Subject: micro servo for our small helicopters

Hello,

We build small radio-controlled helicopters for a large hobby brand and need a micro servo of the 9 g class, both for new models and as a spare. It moves the rotor controls through a pushrod. We expect 200,000 a year. The brand reopens the price every year, so this is a cheap product: after fit and function, cost decides. Owners must not have to trim anything inside.

The frame has an opening of 23.5 x 12.5 mm and takes two 2 mm screws at 29 mm centres. The servo goes in from below, its mounting ears against the frame's underside and its lead staying below. The horn goes on afterwards. Overall height, with everything on the output, may be 33 mm, and mass 10 g with horn and lead. Our other horns must fit, so the output needs the common micro spline, 3.8 mm with 20 teeth. The pushrod needs a 1 mm hole, 7.7 mm from the output axis. The receiver has three 0.64 mm square pins at 2.54 mm for a JR-type plug, up to 70 mm from the servo.

Supply is 4.8 to 6 V. The command is the usual pulse of 1 to 2 ms every 20 ms, and that range should give at least 70 degrees each way from neutral. At 4.8 V we need 60 degrees in 0.15 s unloaded, 0.12 N m stalled, and 0.5 kg on the pushrod in normal work, with no more than 1.9 W drawn in a stall. A stall at 6 V must not strip anything. Free play at the horn should stay within 2 degrees, or the model hunts in the hover.

The models fly indoors and on dry days outdoors. Expect dust, and anything from heated rooms to damp summer air, but no water.

Please propose a design that we can take into production.

Regards,
Purchasing, model helicopters

The designer's answer:

**What the frame and the pushrod ask**

The opening fixes the body. I take 23.0 x 12.2 mm, which leaves 0.25 mm at each end and 0.15 mm at each side. A stall at the link hole means 0.12 N m / 7.7 mm = 15.6 N. Normal work is 0.5 kg, about 5 N, so 0.04 N m, a third of the stall.

A cheap three-pole brushed motor that fits this width is 10 mm across, with flats 8 mm apart, and 12 mm long. It gives 0.9 mN m stalled and 14,400 rpm. At 0.4 A and 4.8 V it draws 1.9 W. With a tenth lost in each greased mesh, four stages need 0.12 / (0.0009 x 0.656), about 203:1.

**Fitting 204:1 into 23 mm**

Four stages on separate axes in a row would put 4.6 + 3 x 6.0 = 22.6 mm between motor and output, before the motor's half width and the last wheel are added. So I fold the train onto two axes. Gears 1 and 3 turn on a fixed pin 6.0 mm from the output, gear 2 turns loose on the output axis, and the motor stands 10.6 mm away. The length then adds up: 6.1 to the lead end, 10.6, 4.0 for half the motor, and 2.3 for wall and screw.

Three stages would save a gear. With equal steps each would need about 5.7:1, so 8 and 45 teeth on 6.0 mm centres, with a module near 0.23. That last wheel would be about 5.2 mm in radius over its tips, and a 12 mm tower with 1 mm walls has 5.0 mm inside. Four stages let the last one be 7:23 at module 0.4, with a tip radius of 4.86 mm. The full set is 8:38, 10:38, 9:31 and 7:23, or 204:1. Pinions this small need their teeth shifted outward, and the wheels go inward by as much to keep the centres.

The face widths grow with the torque: 0.8, 1.0, 1.9 and 3.6 mm. The last mesh carries 0.12 N m / 4.6 mm = 26 N. My estimate for its roots is 48 MPa in a stall. Acetal yields at 65 MPa, but damp PA6 at 45, so gear 3 and the output gear are acetal. Gears 1 and 2 see 38 MPa at most and can be PA6, which fills the thin pinions well. PA6 grows in damp air, so their wheel teeth are moulded 0.025 and 0.04 mm further in.

The pin is 1.0 mm thick. Gear 3's pinion pushes it with about 32 N, before the last mesh's loss; as a point load that is 32 x 6.6 x 1.85 / 8.45 = 46 N mm, or 470 MPa. Hence a hardened, ground pin, held in blind seats in the deck and the top case.

**The output and its feedback**

The controller must know the horn's angle. A sensor driven through its own gear would add another 0.03 mm of backlash to the feedback, so the potentiometer sits directly under the output. Its 1.4 mm stainless shaft enters the output gear by 2.9 mm and is gripped on its flat by 0.04 mm. The same shaft is gear 2's axle and the output's lower support.

The upper support is a plain bore in the tower, 4.68 mm for a 4.6 mm journal. With the potentiometer's bush as the other support, the worst side load there is 15.6 x 11.9 / 8.4 from the link plus 28.8 x 5.6 / 8.4 from the teeth, 41 N. Over 4.6 x 1.55 mm that is 6 MPa, against about 40 at which ABS yields; the greased bore's wear is to be tested, but I see no need yet to pay for a ball bearing.

A push on the horn must not load the wiper. It goes through gear 2 to a ring on the deck after 0.1 mm; a pull meets the tower's boss after 0.05 mm. The potentiometer's shaft floats 0.15 mm each way, more than either.

A lug on the output gear meets ribs under the tower roof at 91 degrees each way. The potentiometer's track covers 210 degrees, so the stops act first.

**A case that opens on both sides**

Motor, potentiometer and board go in from below and gears from above. That suggests three shells with a gear deck in the middle one. Two shells would need a loose deck between them, and the motor's centre distance would then depend on one more fit. With the deck moulded in, one core forms the bores that centre motor and potentiometer.

At 200,000 a year the three shells, the four plastic gears and the horn are injection moulded; the motor's brass pinion is bought. The shells are ABS with walls of mostly 1.0 to 1.1 mm and 0.6 degrees of draft. The moulded gears have three pin gates each, which break off in wells 0.3 mm deep, clear of the thrust faces.

Three 1 x 16 mm screws close the case. The output gear fills the middle of the lead end, so two screws stand in the corners there and enter from below. The third enters from above at the motor end, on a shoulder 1.5 mm below the roof. Crush ribs on both lips hold the shells until the screws are in.

The horn is PA6. Its arm, 3.7 x 1.2 mm, bends at the hub with 15.6 N x 4.75 mm, giving 27 MPa.

**Board, wires and the 6 V stall**

At 6 V the motor would stall a quarter harder, and the PA6 teeth would go from 38 to about 48 MPa, above their damp yield. A simple analogue servo chip would let that happen. I choose a small microcontroller with a bridge of four MOSFETs; it measures the supply and holds a slow or stalled motor to 4.8 V. It also lets each servo be calibrated at the final test, so nobody trims anything. Without pulses the bridge is off.

The board, 11.3 x 9.8 x 0.8 mm, lies under the potentiometer, with a foam pad over the solder tags. The potentiometer's wires are long enough to solder the board beside the case; the motor's are soldered to its tags last. A tongue on the cover squeezes the lead's 1.1 mm cores into a gap of 0.85 mm, so a tug stops there.

**Assembly and service**

Potentiometer, motor with its pinion, pad, board and cover go in from one side. Then the servo is turned over for pin, gears 1 to 3, output gear, top case, upper screw and horn. The two lower screws come last, then calibration. The owner can change the horn with one screw; the rest is replaced whole.

**Check against the brief**

- Frame, screws, spline, link hole and plug: met, by the clearances above, 2.1 mm holes at 29 mm, 20 teeth on 3.8 mm, 1.0 mm at 7.7 mm, and three ways at 2.54 mm for 0.64 mm pins. The lead leaves below the ears; the other horns are still to be tried on.
- Height: met, 28.6 mm to the horn's face and 30.0 over its screw, within 33.
- Mass: about 9 g by estimate; to be weighed.
- Lead: met, about 65 mm plus a 15 mm plug, for 70 mm.
- Travel: 80 degrees each way is planned, inside stops at 91; to be tested once the firmware is written.
- Torque: 0.9 mN m x 204 x 0.66 = 0.12 N m, with no margin, so the bridge's voltage drop puts it just below: just missed on paper. To be tested; if confirmed, it needs a motor with more torque from the same current. The 0.5 kg in work follows from it.
- Speed: 14,400 rpm / 204 = 423 degrees/s, about 400 after drag, so 0.15 s before run-up, which adds some milliseconds: just missed on paper. To be tested; if confirmed, it needs a faster motor of the same torque.
- Stall power: just missed on paper. The motor takes 0.4 A x 4.8 V = 1.92 W and the controller a little more; to be tested. Less current would cost torque and a slower winding speed, and neither has any to spare, so before release the buyer must say whether a stall may draw 2.0 W; if not, a more efficient and dearer motor has to be found, which the model doesn't have.
- Stall at 6 V: rests on the controller's limit; to be tested.
- Free play: missed at the loose end of the tolerances. I estimate 1.8 degrees at drawn sizes but 2.6 with every fit loose. The final test must reject those, and the gears need precision moulding.
- Dust and damp: lapped seams but no seals; to be tested. PA6 gears dry from the mould have barely more than one tooth pair in contact in the first stage; if a sum with loose fits gives less than one, gear 1 must become acetal, with its wheel teeth moulded at full size.
- Cost: not costed; quotes are needed before release.

Two weak spots remain. There is no slip clutch, so a blow on the horn can strip the last stage; I left it out for price and size. This stays open until the buyer says whether a clutch is wanted, which would have to be added. And the potentiometer's shaft sees an estimated 170 to 235 MPa in a stall, too much for soft stainless steel, so the shaft is ordered cold-drawn, and it still needs a stall test.

design.py (build123d, millimetres) builds the pieces and their assembly, and ends with product, the parts list, where each made piece names the folder of its shop programs. Its other words: bodies: what moves as one, the first standing still; joins: how the copies of a body hold; joints: a tree, each at 0 in the pose drawn; stops: copies that meet at the end of a range; couples: gears, screws, belts and cables; cables: drawn only; order: each copy with the way it comes from, and how far; show: about six seconds of the product at work; stands: false if it is held, hung or bolted down; mounted: what a wall, door or bench holds; yearly: how many are made in a year; spec: the ratings, loads, sizes and flows of such a product; drives: what moves each axis; tools: tool points with their payload; tolerances: datums, sizes and fits that matter, by piece. Part 1 of 2:

FILE: design.py
"""Micro RC servo, 9 g class: brushed motor, four spur stages (204:1), potentiometer feedback.

The servo's own frame: Z along the output axis from the case's floor to the horn,
X along the case with the output at 0 and the motor toward -X. It lies on its side.
"""

from math import acos, cos, degrees, pi, radians, sin, tan
from typing import NamedTuple

from build123d import *


# Case
CASE_LENGTH = 23.0
CASE_WIDTH = 12.2
CORNER_R = 0.8
EDGE_R = 0.35
SEAM_BREAK = 0.1
WALL = 1.1
GEAR_WALL = 1.0  # beside the wheels and over them
DRAFT = 0.6
LEAD_END_X = CASE_WIDTH / 2
MOTOR_END_X = LEAD_END_X - CASE_LENGTH
CASE_X = LEAD_END_X - CASE_LENGTH / 2
STEP_Z = 3.6
LOWER_SEAM_Z = 6.1
UPPER_SEAM_Z = 15.9
SHOULDER_Z = 20.1
ROOF_Z = 21.6
TOWER_Z = 25.3
FLOOR_RAMP_X = 0.8
FLOOR_RAMP_RISE = 1.8
STEP_X = 3.65
ROOF_RAMP_X = (-14.3, -11.6)
TOWER_R = 6.0
TOWER_EDGE_R = 0.5
LOBE_X = -6.7
LOBE_R = 3.2
LOBE_BLEND_R = 0.6
TOWER_FOOT_R = 0.2
EAR_SPAN = 33.0
EAR_WIDTH = 10.0
EAR_THICKNESS = 1.9
EAR_CORNER_R = 1.3
EAR_EDGE_R = 0.25
EAR_HOLE_PITCH = 29.0
EAR_HOLE_D = 2.1  # for 2 mm mounting screws
INSIDE_R = 0.3
LEAD_IN = 0.2  # chamfer at seats and spigots
SLOT_PLAY = 0.1  # at keys and over ends that bear on nothing
LIP_PLAY = 0.05  # a side
LAP_SKIN = 0.5  # outer half of a seam's lap
LIP_HEIGHT = 0.6
LAP_Z = LOWER_SEAM_Z + LIP_HEIGHT
CRUSH = 0.04  # by which a crush rib stands into what it holds
LIP_RIB_R = 0.25  # crush ribs on both lips: they centre the shells and hold them until the screws are in
LIP_RIB_X = -13.0  # along the sides
LIP_RIB_Y = 3.2  # at the motor's end
LIP_RIB_ANGLES = (27, 75)  # round the output
LIP_WALL = 1.0  # of the lip on the gear deck
DECK_Z = UPPER_SEAM_Z - 0.9  # the gear deck, sunk inside its lip
DECK_UNDER_Z = DECK_Z - WALL
CEILING_Z = TOWER_Z - GEAR_WALL

# Screws
SCREW_INSET = 1.3
TOP_SCREW = (MOTOR_END_X + SCREW_INSET, 0)
BOTTOM_SCREWS = [(4.65, side * 4.45) for side in (1, -1)]
CASE_SCREW_D = 1.0
CASE_SCREW_LENGTH = 16.0
CASE_SCREW_HOLE_D = 1.15
CASE_PILOT_D = 0.8
SCREW_BOSS_WIDTH = 3.0
MOTOR_RIBS_WIDTH = 3.8  # over both ribs beside the upper screw
HORN_SCREW_D = 1.7
HORN_SCREW_LENGTH = 5.0
HORN_SCREW_HOLE_D = 1.9
HORN_PILOT_D = 1.35
TIP_ROOM = 0.6  # under each screw's tip


# Gear train: involute teeth, pinions shifted out and wheels in by as much
class Stage(NamedTuple):
    module: float
    pinion: int
    wheel: int
    shift: float
    face: float
    addendum: float  # of the pinion, in modules
    balance: float = 0.0  # tooth thickness that the pinion gives to the wheel, in modules
    pressure_angle: float = 20
    swell: float = 0.0  # mm by which the wheel's teeth stand further in as moulded: room for PA6 to grow in damp air

    @property
    def centres(self):
        return self.module * (self.pinion + self.wheel) / 2

    @property
    def ratio(self):
        return self.wheel / self.pinion

    @property
    def pinion_tip_r(self):
        return self.module * (self.pinion / 2 + self.addendum + self.shift)

    @property
    def wheel_tip_r(self):
        return self.module * (self.wheel / 2 + 1 - self.shift)


# Stalled, with the bores' play taken up, the acetal teeth (yield 65 MPa) bear 48 MPa at most, and those of PA6 (45 when damp) 38;
# the contact ratio is then still about 1.1 in room air.
STAGES = (
    Stage(0.2, 8, 38, 0.5, 0.8, 0.87, swell=0.025),
    Stage(0.25, 10, 38, 0.45, 1.0, 0.95, swell=0.04),
    Stage(0.3, 9, 31, 0.45, 1.9, 0.88, 0.04),
    Stage(0.4, 7, 23, 0.35, 3.6, 0.83, 0.05, 25),
)
TIP_CLEARANCE = 0.25  # modules
PINION_ROOT_RISE = 0.3  # height of the round root, in modules
WHEEL_ROOT_RISE = 0.55
TOOTH_LEAD_IN = 0.15  # chamfer at the pinions' free ends
BACKLASH = 0.03  # each mesh; with the bores' play the horn has 1.8 degrees
PIN_X = -STAGES[3].centres
MOTOR_X = PIN_X - STAGES[0].centres
WHEEL_GAP = 0.35  # between one wheel and the next above it; 0.15 is left when both use their end play
END_PLAY = 0.05  # at each thrust face, 0.15 a stack
RUNNING_PLAY = 0.03  # on the diameter: bores from ground core pins, on ground steel
BORE_BREAK = 0.1
GATE_WELL = (1.2, 0.9, 0.3)  # sinks a pin gate's vestige below the wheel's underside: mouth, floor, depth
GATE_R = (2.1, 3.1, 2.6, 3.3)  # circle of the three gates on gears 1 to 3 and the output gear, clear of the thrust faces
PIN_BOSS_HEIGHT = 0.1
GEAR_1_Z = DECK_Z + PIN_BOSS_HEIGHT + END_PLAY
GEAR_2_Z = GEAR_1_Z + STAGES[0].face + WHEEL_GAP
GEAR_3_Z = GEAR_2_Z + STAGES[1].face + WHEEL_GAP
OUTPUT_Z = GEAR_3_Z + STAGES[2].face + WHEEL_GAP
THRUST_Z = OUTPUT_Z + STAGES[3].face + END_PLAY  # the top case bears on both stacks here
PIN_D = 1.0
PIN_LENGTH = 10.5
PIN_Z = DECK_Z - 0.8  # the pin is trapped between blind seats in the deck and the top case, both size for size
PIN_BOSS_D = 2.4
THRUST_RING_D = 4.8  # on the deck, under gear 2: takes a push on the horn after 0.1 of travel
THRUST_RING_RELIEF = 0.25  # beside gear 1's tips
PINION_LENGTH = 2.0
PINION_GRIP = 0.01  # brass on steel, pressed until flush with the shaft's end

# Output shaft and stops
JOURNAL_D = 4.6
JOURNAL_PLAY = 0.08  # on the diameter, by inserts that are ground to size after the first shots
BEARING_BOSS_D = 5.9
SPLINE_D = 3.8  # micro servo spline, 20 teeth
SPLINE_ROOT_D = 3.4
SPLINE_NOSE_D = 3.3
SPLINE_TEETH = 20
SPLINE_GRIP = 0.02  # the horn is a thumb-tight push
OUTPUT_RECESS_D = (3.4, 6.0)
OUTPUT_WEB = 1.2
LUG_R = (3.1, 4.7)
LUG_ANGLE = 2 * 360 / STAGES[3].wheel
LUG_HEIGHT = 0.65
STOP_RIB_ANGLE = 20
TRAVEL = 91  # each way from neutral

# Bands (under, over) of the moulded fits that set the meshes and the feedback; the tools are tuned to the drawn size
BORE_BAND = (-0.025, 0.04)
SEAT_BAND = (-0.035, 0.03)
PILOT_BAND = (-0.05, 0.025)
POT_SEAT_BAND = (-0.04, 0.05)
BEARING_BAND = (-0.035, 0.04)
JOURNAL_BAND = (-0.04, 0.035)

# Horn: a cross with three arms cut short
HORN_Z = TOWER_Z + 0.3
HORN_HEIGHT = 3.0
HORN_HUB_D = 5.9
HORN_ARM_WIDTH = 3.7
HORN_ARM_THICKNESS = 1.2
HORN_TIP = 8.9
HORN_STUB = 3.0
LINK_RADIUS = 7.7
LINK_HOLE_D = 1.0
HORN_FLOOR = 1.0
HORN_NEUTRAL = 90  # square to the case
HORN_ANGLE = 165
OUTPUT_ANGLE = HORN_ANGLE - HORN_NEUTRAL
SPLINE_END_Z = HORN_Z + HORN_HEIGHT - HORN_FLOOR

# Motor, size M10
MOTOR_D = 10.0
MOTOR_FLATS = 8.0
MOTOR_LENGTH = 12.0
MOTOR_CAP_LENGTH = 1.5
MOTOR_NOSE = (4.0, 0.8)  # diameter, height
MOTOR_TAIL = (3.4, 0.5)
MOTOR_SHAFT_D = 0.8
MOTOR_SHAFT_OUT = 3.0  # from the face
MOTOR_AIR_D = 6.2
ARMATURE = (5.9, 7.0)  # diameter, length
ARMATURE_SLOT = (3.0, 0.8)
MOTOR_FACE = 0.5  # the can's front wall
MOTOR_TAG_Y = 2.5
MOTOR_TAG = (0.2, 1.0, 0.5)
MOTOR_PLAY = 0.05  # a side, in its pocket
MOTOR_BACK_RIB = (0.9, 1.3, 22)  # crush ribs in the cover that keep it against the deck: thick, long, degrees of taper
MOTOR_BACK_RIB_Y = 3.9
PILOT_PLAY = 0.02  # on the diameter: bores that centre the motor's nose, the potentiometer's bush and their shafts
UNIT_PLAY = 0.05  # inside the bought units
MOTOR_Z = DECK_UNDER_Z
PINION_Z = MOTOR_Z + MOTOR_SHAFT_OUT - PINION_LENGTH
PARTITION_X = MOTOR_X + MOTOR_FLATS / 2 + MOTOR_PLAY + WALL

# Potentiometer
POT_D = 9.2
POT_HEIGHT = 3.5
POT_BUSH_D = 2.8
POT_BUSH_LENGTH = 2.2
POT_SHAFT_D = 1.4  # stainless steel: it is gear 2's axle and the output's lower support
POT_SHAFT_FLAT = 1.1  # across the flat
POT_SHAFT_IN = 2.9  # length in the output gear
POT_FLAT_LENGTH = 1.5
POT_FLAT_GRIP = 0.04  # on the flat alone, a thumb-tight push: the feedback has no play
POT_FLOAT = 0.15  # of the shaft, each way on its wiper's spring: more than the gears' end play
SOCKET_ROOM = 0.2  # beyond the shaft's end and its shoulder
SOCKET_DEPTH = POT_SHAFT_IN + SOCKET_ROOM
POT_SEAT_GRIP = 0.1  # at the deck
POT_KEY = (0.6, 1.4, 2.0)  # stands out, wide, high
POT_TAG_X = (-3.1, -1.9, -0.7)
POT_TAG_Y = (2.4, -0.4)  # root, free end
POT_TAG = (0.9, 0.15)  # wide, thick
POT_TAG_DROP = 0.8
POT_Z = DECK_UNDER_Z - POT_HEIGHT
WIRE_BAY_LENGTH = 4.3
CORING = (-4.65, 4.15, 1.4)  # x, y, diameter

# Board and wires
BOARD_THICKNESS = 0.8
BOARD_Z = LOWER_SEAM_Z + 2.5  # the face toward the potentiometer, on the ledge of its pocket in the middle case
BOARD_PARTS_Z = BOARD_Z - BOARD_THICKNESS
BOARD_PLAY = 0.1  # a side
BOARD_WIDTH = CASE_WIDTH - 2 * (WALL + BOARD_PLAY)
BOARD_END_X = -6.4
BOARD_CORNER_R = 0.6
BOARD_LEAD_IN = 0.3  # at the pocket's mouth
BOARD_NOTCH_X = (-3.7, -0.1)  # the potentiometer's wires pass here
BOARD_NOTCH_Y = -3.7
BOARD_NOTCH_R = 0.5
BOARD_RIB_X = (-5.9, 0.9)
BOARD_RIB = (0.9, 0.8)  # thick, stands out
LEAD_PAD_X = 3.65
MOTOR_PAD_X = 2.1
MOTOR_PAD_Y = 2.9
POT_PAD_X = (-4.3, -3.1, -1.9)
POT_PAD_Y = 3.9
LEAD_HOLE_D = 0.6
WIRE_HOLE_D = 0.5
WIRE_D = 0.5  # 32 AWG
WIRE_BEND_R = 1.9
WIRE_LOOP_Y = -4.15
WIRE_LOOP_Z = 2.6
PAD_SIZE = (4.0, 4.0, 1.0)  # fills the gap between the potentiometer's tags and the board
PAD_AT = (POT_TAG_X[1], 0.8, POT_Z - POT_TAG_DROP - PAD_SIZE[2])

# Lead and JR plug
LEAD_D = 1.1  # 28 AWG
LEAD_PITCH = 1.15
LEAD_Z = LAP_Z + LEAD_D / 2
NOTCH_WIDTH = 3 * LEAD_PITCH
LEAD_PINCH = (0.6, 0.25)  # rib that bites the cores: wide, high
LEAD_PADS = [(LEAD_PAD_X, side * LEAD_PITCH) for side in (1, 0, -1)]  # signal, plus, ground
MOTOR_PADS = [(MOTOR_PAD_X, side * MOTOR_PAD_Y) for side in (-1, 1)]
POT_PADS = [(x, POT_PAD_Y) for x in POT_PAD_X]  # ground, wiper, VDD
PLUG_PITCH = 2.54
PLUG_SIZE = (8.0, 15.3, 2.7)
PLUG_GRIP_LENGTH = 5.2
PLUG_STEP = 0.15
PLUG_KEY_CHAMFER = 0.45
PLUG_NOSE = 0.8
PLUG_ENTRY = (1.0, 1.8)  # square pin hole, its funnel
PLUG_MARK = (11.9, 1.3, 0.08)  # ejector mark: from the mouth, across, deep
PLUG_GROOVE = (2.2, 0.4)  # across the underside, at the latches' tips: long, deep
LATCH = (1.0, 3.0, 0.4)  # wide, long, thick
CONTACT_SIDE = 1.6
CONTACT_SHEET = 0.2
CONTACT_BOX_LENGTH = 4.6
CONTACT_BARREL_LENGTH = 3.5
CONTACT_LENGTH = 12.5
HEADER_PIN = 0.64  # the receiver's square pins
PLUG_AT = (-27.1, -17.5, 2.64)
PLUG_TILT = (21, 30, 9)
LEAD_FORK = 1.6  # pitch where the cores part before the plug
# The lead's red core as it lies, from the notch to the plug, and the way from it to the white core
LEAD_RUN = (
    ((7.7, -6.8, 6.1), (0.0, 0.0, 1.0)),
    ((8.9, -5.5, 5.7), (0.1, 0.1, 1.0)),
    ((9.4, -3.4, 4.9), (0.3, 0.3, 0.9)),
    ((8.9, 0.3, 3.4), (0.8, 0.2, 0.6)),
    ((8.2, 4.7, 2.7), (1.0, 0.2, 0.1)),
    ((7.0, 8.5, 2.8), (0.8, 0.4, -0.4)),
    ((4.3, 10.8, 3.7), (0.2, 0.3, -0.9)),
    ((0.0, 11.2, 4.6), (-0.1, -0.4, -0.9)),
    ((-5.0, 10.9, 5.2), (0.1, -0.9, -0.3)),
    ((-11.0, 9.4, 5.6), (0.2, -0.9, 0.2)),
    ((-16.0, 8.3, 6.4), (0.1, -0.9, 0.3)),
    ((-20.0, 8.8, 7.8), (0.1, -0.9, 0.4)),
    ((-23.4, 8.3, 9.5), (0.4, -0.9, 0.2)),
    ((-26.7, 5.4, 10.6), (0.7, -0.6, 0.2)),
    ((-28.9, 2.2, 10.9), (0.6, -0.3, 0.7)),
    ((-29.5, -0.9, 10.3), (-0.4, -0.4, 0.8)),
)

BASE = (Align.CENTER, Align.CENTER, Align.MIN)
HANG = (Align.CENTER, Align.CENTER, Align.MAX)


def level(z):
    return Plane.XY.offset(z)


def polar(radius, angle):
    return radius * cos(radians(angle)), radius * sin(radians(angle))


def edges_at(builder, z):
    return builder.edges().filter_by(lambda e: abs(e.bounding_box().min.Z - z) < 1e-4 and abs(e.bounding_box().max.Z - z) < 1e-4)


def lead_in(x, y, z, d, size=LEAD_IN, down=False):
    """The cone that chamfers a bore's mouth at z; the bore runs up from there, or down."""
    way = -1 if down else 1
    return Solid.make_cone(d / 2 + size, d / 2 - size, 2 * size, Plane((x, y, z), z_dir=(0, 0, way)))


def hanging(outline, z, depth):
    """The outline at z, drawn downward with draft."""
    with BuildPart() as prism:
        extrude(outline, depth, taper=DRAFT)
        mirror(about=level(z), mode=Mode.REPLACE)
    return prism.part


def case_outline(z):
    with BuildSketch(level(z)) as outline:
        with Locations((CASE_X, 0)):
            RectangleRounded(CASE_LENGTH, CASE_WIDTH, CORNER_R)
    return outline.sketch


def room_outline(z, inset):
    """The case's inside, round about the output so that the corners there take the screws."""
    half, end = CASE_WIDTH / 2 - inset, MOTOR_END_X + inset
    with BuildSketch(level(z)) as outline:
        with BuildLine():
            Polyline((0, half), (end, half), (end, -half), (0, -half))
            ThreePointArc((0, -half), (half, 0), (0, half))
        make_face()
        fillet(outline.vertices().group_by(Axis.X)[0], CORNER_R / 2)
    return outline.sketch


def lip(z, skin):
    """The inner part of a seam's lap, with its crush ribs: skin inside the outline, and a spigot about the output. Solid until the shell's room is cut."""
    inset, radius = skin - CRUSH + LIP_RIB_R, CASE_WIDTH / 2 - LAP_SKIN
    spots = [(LIP_RIB_X, CASE_WIDTH / 2 - inset), (MOTOR_END_X + inset, LIP_RIB_Y), *(polar(radius + CRUSH - LIP_RIB_R, a) for a in LIP_RIB_ANGLES)]
    with BuildPart() as ribs:
        with Locations(*((x, side * y, z) for x, y in spots for side in (1, -1))):
            Cylinder(LIP_RIB_R, LIP_HEIGHT - BORE_BREAK, align=BASE)
        chamfer(edges_at(ribs, z + LIP_HEIGHT - BORE_BREAK), BORE_BREAK)
    with BuildPart() as plug:
        with BuildSketch(level(z)):
            add(room_outline(0, skin + LIP_PLAY))
            Circle(radius - LIP_PLAY)
        extrude(amount=LIP_HEIGHT)
        chamfer(edges_at(plug, z + LIP_HEIGHT), BORE_BREAK)
        add(ribs.part)
    return plug.part


def sector(z, radii, start, end):
    angles = (start, (start + end) / 2, end)
    with BuildSketch(level(z)) as outline:
        with BuildLine():
            for radius in radii:
                ThreePointArc(*(polar(radius, a) for a in angles))
            for a in (start, end):
                Line(*(polar(radius, a) for radius in radii))
        make_face()
    return outline.sketch


def toothing(z, stage, teeth, shift, addendum, dedendum, extra, root_rise):
    """An involute spur outline with round roots and a tooth on +X."""
    module, alpha = stage.module, radians(stage.pressure_angle)
    pitch_r = module * teeth / 2
    base_r = pitch_r * cos(alpha)
    tip_r = pitch_r + module * (addendum + shift)
    root_r = pitch_r - module * (dedendum - shift)
    foot_r = root_r + module * root_rise
    start_r = max(base_r, foot_r)

    def half(radius):
        roll = acos(min(base_r / radius, 1))
        return degrees((pi / 2 + 2 * shift * tan(alpha) + extra - BACKLASH / module / 2) / teeth + tan(alpha) - alpha - tan(roll) + roll)

    flank = (start_r, 0.6 * start_r + 0.4 * tip_r, tip_r)
    pitch, foot = 360 / teeth, half(start_r)
    with BuildLine() as tooth:
        for side in (-1, 1):
            ThreePointArc(*(polar(r, side * half(r)) for r in flank))
            if start_r > foot_r:
                Line(polar(foot_r, side * foot), polar(start_r, side * foot))
        Line(polar(tip_r, -half(tip_r)), polar(tip_r, half(tip_r)))
        ThreePointArc(polar(foot_r, foot), polar(root_r, pitch / 2), polar(foot_r, pitch - foot))
    with BuildSketch(level(z)) as outline:
        make_face([edge.rotate(Axis.Z, k * pitch) for k in range(teeth) for edge in tooth.edges()])
    return outline.sketch


def wheel_outline(z, stage):
    return toothing(z, stage, stage.wheel, -stage.shift - stage.swell / stage.module, 1, stage.addendum + TIP_CLEARANCE, stage.balance, WHEEL_ROOT_RISE)


def pinion_outline(z, stage):
    return toothing(z, stage, stage.pinion, stage.shift, stage.addendum, 1 + TIP_CLEARANCE, -stage.balance, PINION_ROOT_RISE)


def pinion_teeth(z, stage, length):
    """A pinion that stands on z, its free end chamfered to slide into mesh."""
    end_r = stage.pinion_tip_r - TOOTH_LEAD_IN
    with BuildPart() as teeth:
        extrude(pinion_outline(z, stage), length)
        with Locations((0, 0, z)):
            Cone(end_r + length, end_r, length, align=BASE, mode=Mode.INTERSECT)
    return teeth.part


def spline_outline(z, grip=0.0):
    pitch = 360 / SPLINE_TEETH
    tooth = ((SPLINE_ROOT_D, -0.38), (SPLINE_D, -0.12), (SPLINE_D, 0.12), (SPLINE_ROOT_D, 0.38))
    with BuildSketch(level(z)) as outline:
        Polygon(*(polar((d - grip) / 2, (k + part) * pitch) for k in range(SPLINE_TEETH) for d, part in tooth), align=None)
    return outline.sketch


def flatted_outline(z, grip=0.0):
    with BuildSketch(level(z)) as outline:
        Circle(POT_SHAFT_D / 2)
        with Locations((POT_SHAFT_FLAT - grip - POT_SHAFT_D / 2, 0)):
            Rectangle(POT_SHAFT_D, 2 * POT_SHAFT_D, align=(Align.MIN, Align.CENTER), mode=Mode.SUBTRACT)
    return outline.sketch


def motor_outline(z):
    with BuildSketch(level(z)) as outline:
        Circle(MOTOR_D / 2)
        Rectangle(MOTOR_FLATS, MOTOR_D + 1, mode=Mode.INTERSECT)
    return outline.sketch


def above_roof(drop):
    """What lies over the low shoulder and its ramp, lowered by drop."""
    low, high = ROOF_RAMP_X
    with BuildPart() as tool:
        with BuildSketch(Plane.XZ):
            Polygon((MOTOR_END_X - 1, SHOULDER_Z - drop), (low + drop / 4, SHOULDER_Z - drop), (high + drop / 4, ROOF_Z - drop), (high + drop / 4, TOWER_Z), (MOTOR_END_X - 1, TOWER_Z), align=None)
        extrude(amount=CASE_WIDTH, both=True)
    return tool.part


def below_floor(lift):
    """What lies under the floor's ramp and the screw step, raised by lift."""
    lean = (STEP_Z - FLOOR_RAMP_RISE) * tan(radians(2))
    ramp, step = FLOOR_RAMP_X - lift / 3, STEP_X - lift
    with BuildPart() as tool:
        with BuildSketch(Plane.XZ):
            Polygon((ramp, lift), (ramp, -1), (LEAD_END_X + 1, -1), (LEAD_END_X + 1, STEP_Z + lift), (step, STEP_Z + lift), (step - lean, FLOOR_RAMP_RISE + 0.6 * lift), align=None)
        extrude(amount=CASE_WIDTH, both=True)
    return tool.part


def top_shell():
    """The top case's outside: body with low shoulder, ears, tower and lobe."""
    with BuildPart() as tower:
        height = TOWER_Z - ROOF_Z + WALL
        for x, radius, turn in ((0, TOWER_R, 180), (LOBE_X, LOBE_R, 0)):
            with Locations((x, 0, ROOF_Z - WALL)):
                Cone(radius, radius - height * tan(radians(DRAFT)), height, rotation=(0, 0, turn), align=BASE)
        fillet(tower.edges().filter_by(lambda e: e.bounding_box().size.Z > WALL and abs(e.center().Y) > WALL), LOBE_BLEND_R)
        fillet(edges_at(tower, TOWER_Z), TOWER_EDGE_R)
    with BuildPart() as ears:
        with BuildSketch(level(UPPER_SEAM_Z)):
            with Locations((CASE_X, 0)):
                RectangleRounded(EAR_SPAN, EAR_WIDTH, EAR_CORNER_R)
        extrude(amount=EAR_THICKNESS, taper=DRAFT)
        fillet(edges_at(ears, UPPER_SEAM_Z + EAR_THICKNESS), EAR_EDGE_R)
    with BuildPart() as shell:
        extrude(case_outline(UPPER_SEAM_Z), ROOF_Z - UPPER_SEAM_Z, taper=DRAFT)
        add(above_roof(0), mode=Mode.SUBTRACT)
        fillet(shell.edges().filter_by(lambda e: e.bounding_box().min.Z > SHOULDER_Z - 0.01), EDGE_R)
        add(tower.part)
        fillet(shell.edges(Select.NEW).filter_by(lambda e: e.center().Z < ROOF_Z + 0.01), TOWER_FOOT_R)
        add(ears.part)
    return shell.part


def top_room():
    """The gear room, with the bosses and stop ribs that hang into it."""
    with BuildPart() as tower:
        with BuildSketch(level(ROOF_Z - 2 * WALL)):
            Circle(TOWER_R - GEAR_WALL)
        extrude(amount=CEILING_Z - ROOF_Z + 2 * WALL, taper=DRAFT)
        with BuildSketch(level(ROOF_Z - 2 * WALL)):
            with Locations((LOBE_X + LOBE_R / 2, 0)):
                SlotCenterToCenter(LOBE_R, 2 * (LOBE_R - WALL))
        extrude(amount=CEILING_Z - ROOF_Z + 2 * WALL, taper=DRAFT)
        fillet(edges_at(tower, CEILING_Z), INSIDE_R)
        with BuildSketch(level(THRUST_Z)):
            Circle(BEARING_BOSS_D / 2)
            with Locations((PIN_X, 0)):
                Circle(PIN_BOSS_D / 2)
        extrude(amount=WALL, mode=Mode.SUBTRACT)
        first = TRAVEL + LUG_ANGLE / 2
        for start in (first, -first - STOP_RIB_ANGLE):
            extrude(sector(THRUST_Z, (JOURNAL_D / 2, TOWER_R), start, start + STOP_RIB_ANGLE), WALL, dir=(0, 0, 1), mode=Mode.SUBTRACT)
    with BuildPart() as room:
        extrude(room_outline(UPPER_SEAM_Z, GEAR_WALL), ROOF_Z - WALL - UPPER_SEAM_Z, taper=DRAFT)
        add(above_roof(WALL), mode=Mode.SUBTRACT)
        fillet(room.edges().filter_by(lambda e: e.bounding_box().min.Z > SHOULDER_Z - WALL - 0.01), INSIDE_R)
        # rebate for the middle case's spigot
        with Locations((0, 0, UPPER_SEAM_Z)):
            Cylinder(CASE_WIDTH / 2 - LAP_SKIN, LIP_HEIGHT + SLOT_PLAY, align=BASE)
        with BuildSketch(level(UPPER_SEAM_Z)):
            with Locations((TOP_SCREW[0] - WALL, 0)):
                SlotCenterToCenter(2 * WALL, SCREW_BOSS_WIDTH)
        extrude(amount=SHOULDER_Z - UPPER_SEAM_Z, taper=-DRAFT, mode=Mode.SUBTRACT)
        add(tower.part)
    return room.part


def make_top_case():
    with BuildPart() as case:
        add(top_shell())
        add(top_room(), mode=Mode.SUBTRACT)
        with Locations((CASE_X, 0, UPPER_SEAM_Z + EAR_THICKNESS)):
            with GridLocations(EAR_HOLE_PITCH, 0, 2, 1):
                Hole(EAR_HOLE_D / 2, EAR_THICKNESS)
        with Locations((*TOP_SCREW, SHOULDER_Z)):
            Hole(CASE_SCREW_HOLE_D / 2, SHOULDER_Z - UPPER_SEAM_Z)
        # plain bearing of the output
        with Locations((0, 0, TOWER_Z)):
            Hole((JOURNAL_D + JOURNAL_PLAY) / 2, TOWER_Z - THRUST_Z)
        add(lead_in(0, 0, THRUST_Z, JOURNAL_D + JOURNAL_PLAY), mode=Mode.SUBTRACT)
        # seat of the gear pin
        with Locations((PIN_X, 0, THRUST_Z)):
            Cylinder(PIN_D / 2, PIN_Z + PIN_LENGTH + SLOT_PLAY - THRUST_Z, align=BASE, mode=Mode.SUBTRACT)
        add(lead_in(PIN_X, 0, THRUST_Z, PIN_D, BORE_BREAK), mode=Mode.SUBTRACT)
        # pilot holes of the two lower screws
        for x, y in BOTTOM_SCREWS:
            with Locations((x, y, UPPER_SEAM_Z)):
                Cylinder(CASE_PILOT_D / 2, STEP_Z + CASE_SCREW_LENGTH + TIP_ROOM - UPPER_SEAM_Z, align=BASE, mode=Mode.SUBTRACT)
            add(lead_in(x, y, UPPER_SEAM_Z, CASE_PILOT_D), mode=Mode.SUBTRACT)
    return case.part


def motor_relief(mouth, end):
    """Room for the motor's round sides, from the mouth at the lower seam to one of its ends."""
    snug = MOTOR_D / 2 + MOTOR_PLAY
    with BuildPart() as relief:
        add(Solid.make_cone(snug + abs(end - mouth) * tan(radians(DRAFT)), snug, abs(end - mouth), Plane((MOTOR_X, 0, mouth), (1, 0, 0), (0, 0, end - mouth))))
        with Locations((MOTOR_X, 0, mouth)):
            Box(MOTOR_FLATS / 2, CASE_WIDTH, 2 * MOTOR_LENGTH, mode=Mode.INTERSECT)
    return relief.part


def board_pocket():
    """Locates the board, which lies on the partition and on the rim of the potentiometer's seat."""
    with BuildPart() as pocket:
        extrude(room_outline(LAP_Z, WALL), BOARD_Z - LAP_Z, taper=DRAFT)
        extrude(room_outline(LAP_Z, WALL - BOARD_LEAD_IN), BOARD_LEAD_IN + SLOT_PLAY, taper=45)
        split(bisect_by=Plane.YZ.offset(BOARD_END_X - WALL))
    return pocket.part


def middle_room():
    """The pockets under the gear deck."""
    depth = DECK_UNDER_Z - LAP_Z
    flare = depth * tan(radians(DRAFT))
    half_gap = MOTOR_FLATS / 2 + MOTOR_PLAY + flare
    near, far = MOTOR_X + half_gap, MOTOR_END_X + WALL
    with BuildPart() as room:
        # motor pocket; two ribs beside the screw bear on the motor's flat
        with BuildSketch(level(LAP_Z)):
            with Locations(((near + far) / 2, 0)):
                RectangleRounded(near - far, CASE_WIDTH - 2 * WALL, CORNER_R / 2)
            with Locations((MOTOR_X - half_gap, 0)):
                Rectangle(2 * WALL, MOTOR_RIBS_WIDTH, align=(Align.MAX, Align.CENTER), mode=Mode.SUBTRACT)
        extrude(amount=depth, taper=DRAFT)
        fillet(edges_at(room, DECK_UNDER_Z), INSIDE_R)
        add(motor_relief(LAP_Z, MOTOR_Z))
        with BuildSketch(level(LAP_Z)):
            with Locations((TOP_SCREW[0] + WALL, 0)):
                SlotCenterToCenter(2 * WALL, CASE_SCREW_HOLE_D + 2 * flare)
        extrude(amount=MOTOR_Z - LAP_Z, taper=DRAFT)
        # potentiometer's seat, its keyway and the bay that leads to it
        seat_r = (POT_D - POT_SEAT_GRIP) / 2
        with Locations((0, 0, LAP_Z)):
            Cone(seat_r + flare, seat_r, depth, align=BASE)
        with BuildSketch(level(LAP_Z)):
            with Locations((PARTITION_X + WIRE_BAY_LENGTH / 2, 0)):
                RectangleRounded(WIRE_BAY_LENGTH, CASE_WIDTH - 2 * WALL, CORNER_R / 2)
        extrude(amount=POT_Z - LAP_Z, taper=DRAFT)
        with Locations((-POT_D / 2, 0, POT_Z)):
            Box(2 * (POT_KEY[0] + SLOT_PLAY), POT_KEY[1] + SLOT_PLAY, POT_KEY[2] + 2 * SLOT_PLAY, align=BASE)
        with BuildSketch(level(POT_Z)):
            with Locations((CORING[0], CORING[1]), (CORING[0], -CORING[1])):
                Circle(CORING[2] / 2)
        extrude(amount=POT_HEIGHT, taper=DRAFT)
        add(board_pocket())
        # rebate for the cover's lip
        extrude(room_outline(LOWER_SEAM_Z, LAP_SKIN), LAP_Z - LOWER_SEAM_Z)
    return room.part


def make_middle_case():
    land, top = (SCREW_BOSS_WIDTH, SCREW_BOSS_WIDTH + 2 * LEAD_IN), UPPER_SEAM_Z + LIP_HEIGHT
    with BuildPart() as well:  # over the gear deck, round gear 2's wheel, and clear of the upper screw's land
        add(hanging(room_outline(top, GEAR_WALL + LIP_PLAY + LIP_WALL), top, top - DECK_Z))
        with Locations((*TOP_SCREW, DECK_Z)):
            Box(*land, top - DECK_Z, align=BASE, mode=Mode.SUBTRACT)
        with Locations((*TOP_SCREW, UPPER_SEAM_Z)):
            Box(*(size + 2 * SLOT_PLAY for size in land), LIP_HEIGHT, align=BASE)
        with Locations((0, 0, UPPER_SEAM_Z)):
            Cylinder(CASE_WIDTH / 2 - GEAR_WALL, LIP_HEIGHT, align=BASE)
    with BuildPart() as case:
        extrude(case_outline(LOWER_SEAM_Z), UPPER_SEAM_Z - LOWER_SEAM_Z, taper=DRAFT)
        chamfer(edges_at(case, UPPER_SEAM_Z), SEAM_BREAK)
        add(lip(UPPER_SEAM_Z, GEAR_WALL))
        add(well.part, mode=Mode.SUBTRACT)
        add(middle_room(), mode=Mode.SUBTRACT)
        # thrust ring under gear 2, cut back beside gear 1
        with BuildSketch(level(DECK_Z)):
            Circle(THRUST_RING_D / 2)
            with Locations((PIN_X, 0)):
                Circle(STAGES[0].wheel_tip_r + THRUST_RING_RELIEF, mode=Mode.SUBTRACT)
        extrude(amount=GEAR_2_Z - END_PLAY - DECK_Z)
        # thrust face of gear 1 and seat of the gear pin
        with Locations((PIN_X, 0, DECK_Z)):
            Cylinder(PIN_BOSS_D / 2, PIN_BOSS_HEIGHT, align=BASE)
        with Locations((PIN_X, 0, PIN_Z)):
            Cylinder(PIN_D / 2, GEAR_1_Z - PIN_Z, align=BASE, mode=Mode.SUBTRACT)
        add(lead_in(PIN_X, 0, DECK_Z + PIN_BOSS_HEIGHT, PIN_D, BORE_BREAK, down=True), mode=Mode.SUBTRACT)
        # bores that centre the motor's nose and the potentiometer's bush
        for x, d in ((MOTOR_X, MOTOR_NOSE[0]), (0, POT_BUSH_D)):
            with Locations((x, 0, GEAR_2_Z)):
                Hole((d + PILOT_PLAY) / 2, GEAR_2_Z - DECK_UNDER_Z)
            add(lead_in(x, 0, DECK_UNDER_Z, d + PILOT_PLAY), mode=Mode.SUBTRACT)
        with Locations(*((x, y, UPPER_SEAM_Z) for x, y in (TOP_SCREW, *BOTTOM_SCREWS))):
            Hole(CASE_SCREW_HOLE_D / 2, UPPER_SEAM_Z - LOWER_SEAM_Z)
        # notch for the lead
        with Locations((LEAD_END_X - WALL, 0, LOWER_SEAM_Z)):
            Box(3 * WALL, NOTCH_WIDTH, LAP_Z + LEAD_D - LOWER_SEAM_Z, align=BASE, mode=Mode.SUBTRACT)
    return case.part


def board_ribs():
    """Four ribs on the cover's wall; their free ends enter the board's pocket and hold the board on its ledge."""
    with BuildPart() as ribs:
        with BuildSketch(level(WALL)):
            with Locations(*((x, side * (CASE_WIDTH / 2 - WALL)) for x in BOARD_RIB_X for side in (1, -1))):
                Rectangle(BOARD_RIB[0], 2 * BOARD_RIB[1])
        extrude(amount=BOARD_PARTS_Z - WALL, taper=DRAFT)
        with BuildSketch(level(LAP_Z)):
            add(case_outline(0))
            add(room_outline(0, WALL + BOARD_PLAY), mode=Mode.SUBTRACT)
        extrude(amount=BOARD_Z - LAP_Z, mode=Mode.SUBTRACT)
        extrude(room_outline(0, LAP_SKIN + LEAD_IN), BOARD_Z, mode=Mode.INTERSECT)
    return ribs.part


def cover_room():
    """The cover's inside, with the screw boss and the ribs behind the motor."""
    boss_end = MOTOR_X - MOTOR_FLATS / 2 - MOTOR_PLAY
    with BuildPart() as room:
        add(hanging(room_outline(LAP_Z, WALL), LAP_Z, LAP_Z - WALL))
        add(below_floor(WALL), mode=Mode.SUBTRACT)
        fillet(edges_at(room, WALL), INSIDE_R)
        add(motor_relief(LAP_Z, MOTOR_Z - MOTOR_LENGTH - LEAD_IN))
        with BuildSketch(level(WALL)):
            with Locations((boss_end, 0)):
                Rectangle(SCREW_BOSS_WIDTH, SCREW_BOSS_WIDTH, align=(Align.MAX, Align.CENTER))
        extrude(amount=LAP_Z - WALL, taper=DRAFT, mode=Mode.SUBTRACT)
        with BuildSketch(level(WALL)):
            with Locations((MOTOR_X, MOTOR_BACK_RIB_Y), (MOTOR_X, -MOTOR_BACK_RIB_Y)):
                Rectangle(*MOTOR_BACK_RIB[:2])
        extrude(amount=MOTOR_Z - MOTOR_LENGTH + CRUSH - WALL, taper=MOTOR_BACK_RIB[2], mode=Mode.SUBTRACT)
    return room.part


def make_bottom_cover():
    with BuildPart() as cover:
        add(hanging(case_outline(LOWER_SEAM_Z), LOWER_SEAM_Z, LOWER_SEAM_Z))
        add(below_floor(0), mode=Mode.SUBTRACT)
        fillet(cover.edges().filter_by(lambda e: e.bounding_box().max.Z < FLOOR_RAMP_RISE + 0.01 and e.bounding_box().min.X < STEP_X - WALL), EDGE_R)
        fillet(edges_at(cover, STEP_Z).filter_by(lambda e: e.bounding_box().max.X > STEP_X + 0.01), EDGE_R)
        add(lip(LOWER_SEAM_Z, LAP_SKIN))
        # tongue that pinches the lead in the middle case's notch
        with Locations((LEAD_END_X - WALL, 0, LOWER_SEAM_Z)):
            Box(WALL, NOTCH_WIDTH - 2 * LIP_PLAY, LAP_Z - LOWER_SEAM_Z, align=(Align.MIN, Align.CENTER, Align.MIN))
        add(cover_room(), mode=Mode.SUBTRACT)
        add(board_ribs())
        with Locations((LEAD_END_X - WALL / 2, 0, LAP_Z)):
            Box(LEAD_PINCH[0], NOTCH_WIDTH - 2 * LIP_PLAY, LEAD_PINCH[1], align=BASE)
        with Locations(*((x, y, LOWER_SEAM_Z) for x, y in BOTTOM_SCREWS)):
            Hole(CASE_SCREW_HOLE_D / 2, LOWER_SEAM_Z - STEP_Z)
        with Locations((*TOP_SCREW, LAP_Z)):
            Hole(CASE_PILOT_D / 2, LAP_Z - (SHOULDER_Z - CASE_SCREW_LENGTH - TIP_ROOM))
        add(lead_in(*TOP_SCREW, LAP_Z, CASE_PILOT_D, BORE_BREAK, down=True), mode=Mode.SUBTRACT)
    return cover.part


def gate_spots(radius):
    return [polar(radius, angle) for angle in (0, 120, 240)]


def gate_wells(radius):
    """Three dimples in a wheel's underside, in which its pin gates break off."""
    mouth, floor, depth = GATE_WELL
    with BuildPart() as wells:
        with Locations(*gate_spots(radius)):
            Cone(mouth / 2, floor / 2, depth, align=BASE)
    return wells.part


def compound_gear(driven, driving, height, axle_d, gate_r):
    """A wheel with the next stage's pinion on it, loose on its axle."""
    bore = axle_d + RUNNING_PLAY
    with BuildPart() as gear:
        extrude(wheel_outline(0, driven), driven.face)
        add(pinion_teeth(driven.face, driving, height - driven.face))
        Hole(bore / 2)
        add(lead_in(0, 0, 0, bore, BORE_BREAK), mode=Mode.SUBTRACT)
        add(gate_wells(gate_r), mode=Mode.SUBTRACT)
    return gear.part


def make_gear_1():
    return compound_gear(STAGES[0], STAGES[1], GEAR_3_Z - END_PLAY - GEAR_1_Z, PIN_D, GATE_R[0])


def make_gear_2():
    return compound_gear(STAGES[1], STAGES[2], OUTPUT_Z - END_PLAY - GEAR_2_Z, POT_SHAFT_D, GATE_R[1])


def make_gear_3():
    return compound_gear(STAGES[2], STAGES[3], THRUST_Z - END_PLAY - GEAR_3_Z, PIN_D, GATE_R[2])


def make_output_gear():
    face = STAGES[3].face
    shoulder, end = HORN_Z - SLOT_PLAY - OUTPUT_Z, SPLINE_END_Z - OUTPUT_Z
    with BuildPart() as spline:
        extrude(spline_outline(shoulder), end - shoulder)
        with Locations((0, 0, end)):
            Cone(SPLINE_NOSE_D / 2 + end, SPLINE_NOSE_D / 2, end, align=HANG, mode=Mode.INTERSECT)
    with BuildPart() as gear:
        extrude(wheel_outline(0, STAGES[3]), face)
        with Locations((0, 0, face)):
            Cylinder(JOURNAL_D / 2, shoulder - face, align=BASE)
        chamfer(edges_at(gear, shoulder), BORE_BREAK)
        add(spline.part)
        # stop lug, rooted between the teeth on the side that never meshes
        extrude(sector(0, LUG_R, -LUG_ANGLE / 2, LUG_ANGLE / 2), face + LUG_HEIGHT, dir=(0, 0, 1))
        with BuildSketch():
            Circle(OUTPUT_RECESS_D[1] / 2)
            Circle(OUTPUT_RECESS_D[0] / 2, mode=Mode.SUBTRACT)
        extrude(amount=face - OUTPUT_WEB, mode=Mode.SUBTRACT)
        fillet(edges_at(gear, face - OUTPUT_WEB), INSIDE_R)
        add(gate_wells(GATE_R[3]), mode=Mode.SUBTRACT)
        # socket of the potentiometer's shaft: round where it bends most, then a funnel that turns the flat into line
        round_length = SOCKET_DEPTH - POT_FLAT_LENGTH
        Cylinder(POT_SHAFT_D / 2, round_length, align=BASE, mode=Mode.SUBTRACT)
        with Locations((0, 0, round_length)):
            Cone(POT_SHAFT_D / 2, POT_SHAFT_D / 4, POT_SHAFT_D / 4, align=BASE, mode=Mode.SUBTRACT)
        extrude(flatted_outline(round_length, POT_FLAT_GRIP), POT_FLAT_LENGTH, mode=Mode.SUBTRACT)
        add(lead_in(0, 0, 0, POT_SHAFT_D, BORE_BREAK), mode=Mode.SUBTRACT)
        with Locations((0, 0, end)):
            Hole(HORN_PILOT_D / 2, end - SOCKET_DEPTH)
        add(lead_in(0, 0, end, HORN_PILOT_D, down=True), mode=Mode.SUBTRACT)
    return gear.part


def make_horn():
    under = HORN_HEIGHT - HORN_ARM_THICKNESS
    with BuildPart() as horn:
        with BuildSketch(level(under)) as cross:
            with Locations((-HORN_STUB, 0)):
                Rectangle(HORN_STUB + HORN_TIP, HORN_ARM_WIDTH, align=(Align.MIN, Align.CENTER))
            Rectangle(HORN_ARM_WIDTH, 2 * HORN_STUB)
            fillet(cross.vertices().filter_by(lambda v: max(abs(v.X), abs(v.Y)) > HORN_ARM_WIDTH / 2 + 0.1), BORE_BREAK)
        extrude(amount=HORN_ARM_THICKNESS)
        Cone(HORN_HUB_D / 2 - HORN_HEIGHT * tan(radians(DRAFT)), HORN_HUB_D / 2, HORN_HEIGHT, align=BASE)
        extrude(spline_outline(0, SPLINE_GRIP), HORN_HEIGHT - HORN_FLOOR, mode=Mode.SUBTRACT)
        add(lead_in(0, 0, 0, SPLINE_D - LEAD_IN), mode=Mode.SUBTRACT)
        Hole(HORN_SCREW_HOLE_D / 2)
        with Locations((LINK_RADIUS, 0)):
            Hole(LINK_HOLE_D / 2)
    return horn.part


def make_board():
    """Bare, with the controller's side up; in the case that side faces the cover."""
    half = BOARD_WIDTH / 2
    with BuildPart() as board:
        with BuildSketch() as outline:
            with BuildLine():
                Polyline((0, half), (BOARD_END_X, half), (BOARD_END_X, -half), (0, -half))
                ThreePointArc((0, -half), (half, 0), (0, half))
            make_face()
            fillet(outline.vertices().group_by(Axis.X)[0], BOARD_CORNER_R)
            with Locations((BOARD_NOTCH_X[0], -BOARD_NOTCH_Y)):
                RectangleRounded(BOARD_NOTCH_X[1] - BOARD_NOTCH_X[0], half, BOARD_NOTCH_R, align=(Align.MIN, Align.MIN), mode=Mode.SUBTRACT)
        extrude(amount=BOARD_THICKNESS)
        for spots, d in ((LEAD_PADS, LEAD_HOLE_D), (MOTOR_PADS + POT_PADS, WIRE_HOLE_D)):
            with Locations(*((x, -y) for x, y in spots)):
                Hole(d / 2)
    return board.part


def make_pad():
    with BuildPart() as pad:
        with BuildSketch():
            RectangleRounded(*PAD_SIZE[:2], BOARD_CORNER_R)
        extrude(amount=PAD_SIZE[2])
    return pad.part


# Bought pieces


def make_motor_can():
    length = MOTOR_LENGTH - MOTOR_CAP_LENGTH
    with BuildPart() as can:
        extrude(motor_outline(0), -length)
        chamfer(edges_at(can, 0), EDGE_R)
        Cylinder(MOTOR_NOSE[0] / 2, MOTOR_NOSE[1], align=BASE)
        with Locations((0, 0, -length)):
            Cylinder(MOTOR_AIR_D / 2, length - MOTOR_FACE, align=BASE, mode=Mode.SUBTRACT)
        Hole((MOTOR_SHAFT_D + PILOT_PLAY) / 2)
    return can.part


def make_motor_cap():
    with BuildPart() as cap:
        extrude(motor_outline(-MOTOR_LENGTH), MOTOR_CAP_LENGTH)
        with Locations((0, 0, -MOTOR_LENGTH)):
            Cylinder(MOTOR_TAIL[0] / 2, MOTOR_TAIL[1], align=HANG)
            with GridLocations(0, 2 * MOTOR_TAG_Y, 1, 2):
                Box(*MOTOR_TAG, align=HANG)
            Cylinder((MOTOR_SHAFT_D + PILOT_PLAY) / 2, MOTOR_CAP_LENGTH, align=BASE, mode=Mode.SUBTRACT)
    return cap.part


def make_motor_rotor():  # three poles and commutator
    with BuildPart() as rotor:
        with BuildSketch(level(-2 * MOTOR_FACE)):
            Circle(ARMATURE[0] / 2)
            with PolarLocations(MOTOR_AIR_D / 2, 3):
                Rectangle(*ARMATURE_SLOT, mode=Mode.SUBTRACT)
        extrude(amount=-ARMATURE[1])
        with Locations((0, 0, MOTOR_CAP_LENGTH - MOTOR_LENGTH + UNIT_PLAY)):
            Cylinder(MOTOR_SHAFT_D, MOTOR_LENGTH - MOTOR_CAP_LENGTH - MOTOR_FACE - 2 * UNIT_PLAY, align=BASE)
        with Locations((0, 0, UNIT_PLAY - MOTOR_LENGTH)):
            Cylinder(MOTOR_SHAFT_D / 2, MOTOR_LENGTH + MOTOR_SHAFT_OUT - UNIT_PLAY, align=BASE)
        chamfer(rotor.edges().group_by(Axis.Z)[-1], BORE_BREAK)
    return rotor.part


def make_pinion():
    with BuildPart() as pinion:
        add(pinion_teeth(0, STAGES[0], PINION_LENGTH))
        Hole((MOTOR_SHAFT_D - PINION_GRIP) / 2)
        add(lead_in(0, 0, 0, MOTOR_SHAFT_D - PINION_GRIP, BORE_BREAK), mode=Mode.SUBTRACT)
    return pinion.part


def make_pot_body():
    with BuildPart() as body:
        Cylinder(POT_D / 2, POT_HEIGHT, align=BASE)
        chamfer(edges_at(body, POT_HEIGHT), LEAD_IN)
        Cylinder(POT_BUSH_D / 2, POT_HEIGHT + POT_BUSH_LENGTH, align=BASE)
        with Locations((-POT_D / 2, 0)):
            Box(2 * POT_KEY[0], *POT_KEY[1:], align=BASE)
        with Locations(*((x, POT_TAG_Y[0], -POT_TAG_DROP) for x in POT_TAG_X)):  # solder tags, bent flat
            Box(*POT_TAG, POT_TAG_DROP, align=(Align.CENTER, Align.MAX, Align.MIN))
            Box(POT_TAG[0], POT_TAG_Y[0] - POT_TAG_Y[1], POT_TAG[1], align=(Align.CENTER, Align.MAX, Align.MIN))
        Hole((POT_SHAFT_D + PILOT_PLAY) / 2)
        with Locations((0, 0, WALL)):
            Cylinder(POT_D / 2 - WALL, POT_HEIGHT - 2 * WALL, align=BASE, mode=Mode.SUBTRACT)
    return body.part


def make_pot_shaft():  # with its wiper carrier
    end = OUTPUT_Z + POT_SHAFT_IN - POT_Z
    with BuildPart() as shaft:
        Cylinder(POT_SHAFT_D / 2, end - POT_FLAT_LENGTH, align=BASE)
        extrude(flatted_outline(end - POT_FLAT_LENGTH), POT_FLAT_LENGTH)
        chamfer(edges_at(shaft, end), BORE_BREAK)
        with Locations((0, 0, WALL + POT_FLOAT)):
            Cylinder(POT_D / 2 - WALL - LEAD_IN, POT_HEIGHT - 2 * (WALL + POT_FLOAT), align=BASE)
    return shaft.part


def make_gear_pin():
    with BuildPart() as pin:
        Cylinder(PIN_D / 2, PIN_LENGTH, align=BASE)
        chamfer(pin.edges().filter_by(GeomType.CIRCLE), BORE_BREAK)
    return pin.part


def tapping_screw(d, length):
    """Pan head with a cross recess, in the proportions of ISO 7049."""
    head_r, head_h = 0.95 * d, 0.83 * d
    with BuildPart() as screw:
        with BuildSketch(Plane.XZ):
            with BuildLine():
                Polyline((head_r, 0.45 * d), (head_r, 0), (d / 2, 0), (d / 2, 0.8 * d - length), (0.1 * d, -length), (0, -length), (0, head_h), (0.55 * d, head_h))
                RadiusArc((0.55 * d, head_h), (head_r, 0.45 * d), 0.45 * d)
            make_face()
        revolve(axis=Axis.Z)
        for plane in (Plane.XZ, Plane.YZ):
            with BuildSketch(plane):
                Polygon((-0.6 * d, head_h), (-0.15 * d, 0.2 * d), (0.15 * d, 0.2 * d), (0.6 * d, head_h), align=None)
            extrude(amount=0.13 * d, both=True, mode=Mode.SUBTRACT)
    return screw.part


def make_case_screw():
    return tapping_screw(CASE_SCREW_D, CASE_SCREW_LENGTH)


def make_horn_screw():
    return tapping_screw(HORN_SCREW_D, HORN_SCREW_LENGTH)


def across_plug(y):
    return Plane((0, y, 0), x_dir=(1, 0, 0), z_dir=(0, 1, 0))


def make_plug_housing():
    """JR servo plug, three ways; the mouth lies at y = 0."""
    width, length, thickness = PLUG_SIZE
    nose_length = length - PLUG_GRIP_LENGTH
    with BuildPart() as plug:
        with Locations((0, nose_length / 2, -PLUG_STEP / 2)):
            Box(width - PLUG_STEP, nose_length, thickness - PLUG_STEP)
        chamfer(plug.edges().filter_by(Axis.Y).group_by(Axis.Z)[-1], PLUG_KEY_CHAMFER)
        chamfer(plug.faces().sort_by(Axis.Y)[0].edges(), BORE_BREAK)
        with Locations((0, length - PLUG_GRIP_LENGTH / 2, 0)):
            Box(width, PLUG_GRIP_LENGTH, thickness)
        with Locations((0, PLUG_MARK[0], thickness / 2)):
            Hole(PLUG_MARK[1] / 2, PLUG_MARK[2])
        for y, side, depth, taper in ((0, PLUG_ENTRY[1], (PLUG_ENTRY[1] - PLUG_ENTRY[0]) / 2, 45), (0, PLUG_ENTRY[0], PLUG_NOSE, 0), (PLUG_NOSE, CONTACT_SIDE + 0.1, length, 0)):
            for way in (-1, 0, 1):
                with BuildSketch(across_plug(y)):
                    with Locations((way * PLUG_PITCH, PLUG_STEP / 2)):
                        Rectangle(side, side)
                extrude(amount=depth, taper=taper, mode=Mode.SUBTRACT)
        # a latch behind each contact's box, in a window on the underside
        with Locations((0, PLUG_NOSE + CONTACT_BOX_LENGTH + UNIT_PLAY, -thickness / 2)):
            Box(width, *PLUG_GROOVE, align=BASE, mode=Mode.SUBTRACT)
            with GridLocations(PLUG_PITCH, 0, 3, 1):
                Box(CONTACT_SIDE, 2 * (LATCH[1] - LEAD_IN), thickness / 2, align=BASE, mode=Mode.SUBTRACT)
                Box(*LATCH, align=(Align.CENTER, Align.MIN, Align.MIN))
                Box(LATCH[0], 2 * LATCH[2], 2 * LATCH[2], align=(Align.CENTER, Align.MIN, Align.MIN))
    return plug.part

def make_plug_contact():
    """Box, neck and crimp barrel."""
    with BuildPart() as contact:
        with BuildSketch(across_plug(0)):
            Rectangle(CONTACT_SIDE, CONTACT_SIDE)
            Rectangle(CONTACT_SIDE - 2 * CONTACT_SHEET, HEADER_PIN - 0.04, mode=Mode.SUBTRACT)
        extrude(amount=CONTACT_BOX_LENGTH)
        with Locations((0, CONTACT_BOX_LENGTH, CONTACT_SIDE / 2)):
            Box(LEAD_D, CONTACT_LENGTH - CONTACT_BOX_LENGTH, CONTACT_SHEET, align=(Align.CENTER, Align.MIN, Align.MAX))
        with BuildSketch(across_plug(CONTACT_LENGTH)):
            Circle(CONTACT_SIDE / 2 - 0.02)
            Circle(LEAD_D / 2, mode=Mode.SUBTRACT)
        extrude(amount=-CONTACT_BARREL_LENGTH)
    return contact.part


def meshing(angle, stage, toward):
    """The pinion's angle that meshes with its wheel at angle; toward points from wheel to pinion."""
    return toward + 180 + 180 / stage.pinion - (angle - toward) * stage.ratio


GEAR_3_ANGLE = meshing(OUTPUT_ANGLE, STAGES[3], 180)
GEAR_2_ANGLE = meshing(GEAR_3_ANGLE, STAGES[2], 0)
GEAR_1_ANGLE = meshing(GEAR_2_ANGLE, STAGES[1], 180)
PINION_ANGLE = meshing(GEAR_1_ANGLE, STAGES[0], 180)
SERVO = Location((0, 0, CASE_WIDTH / 2), (90, 0, 0))
PLUG = Location(PLUG_AT, PLUG_TILT)

if __name__ == "__main__":
    case_screw, contact = make_case_screw(), make_plug_contact()
    assembly = Compound(children=[
        SERVO * make_middle_case(),  # Middle case-1
        SERVO * make_top_case(),  # Top case-1
        SERVO * make_bottom_cover(),  # Bottom cover-1
        SERVO * Location((MOTOR_X, 0, MOTOR_Z)) * make_motor_can(),  # Motor can-1
        SERVO * Location((MOTOR_X, 0, MOTOR_Z)) * make_motor_cap(),  # Motor cap-1
        SERVO * Location((MOTOR_X, 0, MOTOR_Z)) * make_motor_rotor(),  # Motor rotor-1
        SERVO * Location((MOTOR_X, 0, PINION_Z), (0, 0, PINION_ANGLE)) * make_pinion(),  # Pinion-1
        SERVO * Location((PIN_X, 0, PIN_Z)) * make_gear_pin(),  # Gear pin-1
        SERVO * Location((PIN_X, 0, GEAR_1_Z), (0, 0, GEAR_1_ANGLE)) * make_gear_1(),  # First gear-1
        SERVO * Location((0, 0, GEAR_2_Z), (0, 0, GEAR_2_ANGLE)) * make_gear_2(),  # Second gear-1
        SERVO * Location((PIN_X, 0, GEAR_3_Z), (0, 0, GEAR_3_ANGLE)) * make_gear_3(),  # Third gear-1
        SERVO * Location((0, 0, OUTPUT_Z), (0, 0, OUTPUT_ANGLE)) * make_output_gear(),  # Output gear-1
        SERVO * Location((0, 0, POT_Z)) * make_pot_body(),  # Potentiometer body-1
        SERVO * Location((0, 0, POT_Z), (0, 0, OUTPUT_ANGLE)) * make_pot_shaft(),  # Potentiometer shaft-1
        SERVO * Location((0, 0, BOARD_Z), (180, 0, 0)) * make_board(),  # Control board-1
        SERVO * Location(PAD_AT) * make_pad(),  # Insulating pad-1
        SERVO * Location((0, 0, HORN_Z), (0, 0, HORN_ANGLE)) * make_horn(),  # Horn-1
        SERVO * Location((0, 0, HORN_Z + HORN_HEIGHT)) * make_horn_screw(),  # Horn screw-1
        SERVO * Location((*TOP_SCREW, SHOULDER_Z)) * case_screw,  # Case screw-1
        *[SERVO * Location((x, y, STEP_Z), (180, 0, 0)) * case_screw for x, y in BOTTOM_SCREWS],  # Case screw
        PLUG * make_plug_housing(),  # Plug housing-1
        *[PLUG * Location((way * PLUG_PITCH, PLUG_NOSE, -PLUG_STEP / 2)) * contact for way in (-1, 0, 1)],  # Plug contact
    ])


def in_servo(x, y, z):
    return (SERVO * Pos(x, y, z)).position


def in_plug(x, y):
    return (PLUG * Pos(x, y, -PLUG_STEP / 2)).position


def headings(points):
    ways = [(b - a).normalized() for a, b in zip(points, points[1:])]
    return [ways[0], *((a + b).normalized() for a, b in zip(ways, ways[1:])), ways[-1]]


def cable(d, colour, points):
    return {"d": d, "finish": f"{colour} plastic", "through": [["case", list(p), list(w)] for p, w in zip(points, headings(points))]}


def lead_core(side, colour):
    """From its pad on the board, through the notch, to its contact's crimp barrel."""
    inside = [in_servo(x, side * LEAD_PITCH, z) for x, z in ((LEAD_PAD_X, BOARD_PARTS_Z - LEAD_D / 2), (LEAD_END_X - WALL, LEAD_Z), (LEAD_END_X, LEAD_Z))]
    middle = [Vector(at) for at, _ in LEAD_RUN]
    across = [(Vector(way) - along * along.dot(Vector(way))).normalized() for (_, way), along in zip(LEAD_RUN, headings(middle))]
    spread = [LEAD_PITCH] * (len(middle) - 1) + [LEAD_FORK]
    outside = [at + way * side * pitch for at, way, pitch in zip(middle, across, spread)]
    crimp = [in_plug(-side * PLUG_PITCH, y) for y in (PLUG_SIZE[1], PLUG_NOSE + CONTACT_LENGTH, PLUG_NOSE + CONTACT_LENGTH - CONTACT_BARREL_LENGTH)]
    return cable(LEAD_D, colour, inside + outside + crimp)


def motor_wire(side, colour):
    """From its tag along the cover's floor and up into the board: 18 long, and soldered to the tag last, in the open."""
    bend, z = WIRE_BEND_R, MOTOR_Z - MOTOR_LENGTH - MOTOR_TAG[2] / 2
    x = MOTOR_PAD_X - bend
    path = [(x - 1, z), *((x + u, z + bend + v) for u, v in (polar(bend, a) for a in (-90, -60, -30, 0))), (MOTOR_PAD_X, z + bend + 1), (MOTOR_PAD_X, BOARD_PARTS_Z)]
    return cable(WIRE_D, colour, [in_servo(MOTOR_X, side * MOTOR_TAG_Y, z), *(in_servo(u, side * MOTOR_PAD_Y, v) for u, v in path)])


def pot_wire(tag_x, pad_x, colour):
    """From its tag through the board's notch, and in a loop through the cover to the board: 23 long, so that the board is soldered beside the case."""
    bend, z = WIRE_BEND_R, POT_Z - POT_TAG_DROP + POT_TAG[1] + WIRE_D / 2

    def quarter(x, y, z, start):
        return [(x, y + u, z + v) for u, v in (polar(bend, start + a) for a in (0, 30, 60, 90))]

    path = [
        (tag_x, POT_TAG_Y[1] + 1, z),
        *quarter(tag_x, WIRE_LOOP_Y + bend, z - bend, 90),
        *quarter(tag_x, WIRE_LOOP_Y + bend, WIRE_LOOP_Z + bend, 180),
        *quarter(pad_x, POT_PAD_Y - bend, WIRE_LOOP_Z + bend, 270),
        (pad_x, POT_PAD_Y, BOARD_PARTS_Z),
    ]
    return cable(WIRE_D, colour, [in_servo(*point) for point in path])


def hinge(name, body, x, z, **more):
    return {"name": name, "type": "hinge", "on": "case", "moves": body, "at": list(in_servo(x, 0, z)), "axis": UP, **more}


def fits(*rounds):
    return {"features": [{"at": list(at), "d": d, "size": list(band)} for at, d, band in rounds]}


def put(way, travel, *copies):
    return {"put": list(copies), "from": way, "travel": travel}


UP, DOWN = [0, -1, 0], [0, 1, 0]  # toward the horn, toward the cover
LOW_STOP, HIGH_STOP = -TRAVEL - OUTPUT_ANGLE, TRAVEL - OUTPUT_ANGLE
STALL_TORQUE = 0.12  # N m
MOTOR = "brushed DC motor M10, 10 x 8 x 12, shaft 0.8, 4.8 V, 12 ohm, 14400 rpm, 0.9 mN m and 0.4 A stalled"
POT = "servo potentiometer 5k linear, 9.2 x 3.5, 210 deg, cold-drawn stainless shaft 1.4 with flat, end float 0.15 each way"
JR_PLUG = "JR servo plug, 3 ways at 2.54 mm, 3 A, crimped on its lead"

product = {
    "name": "Micro RC servo",
    "yearly": 200000,
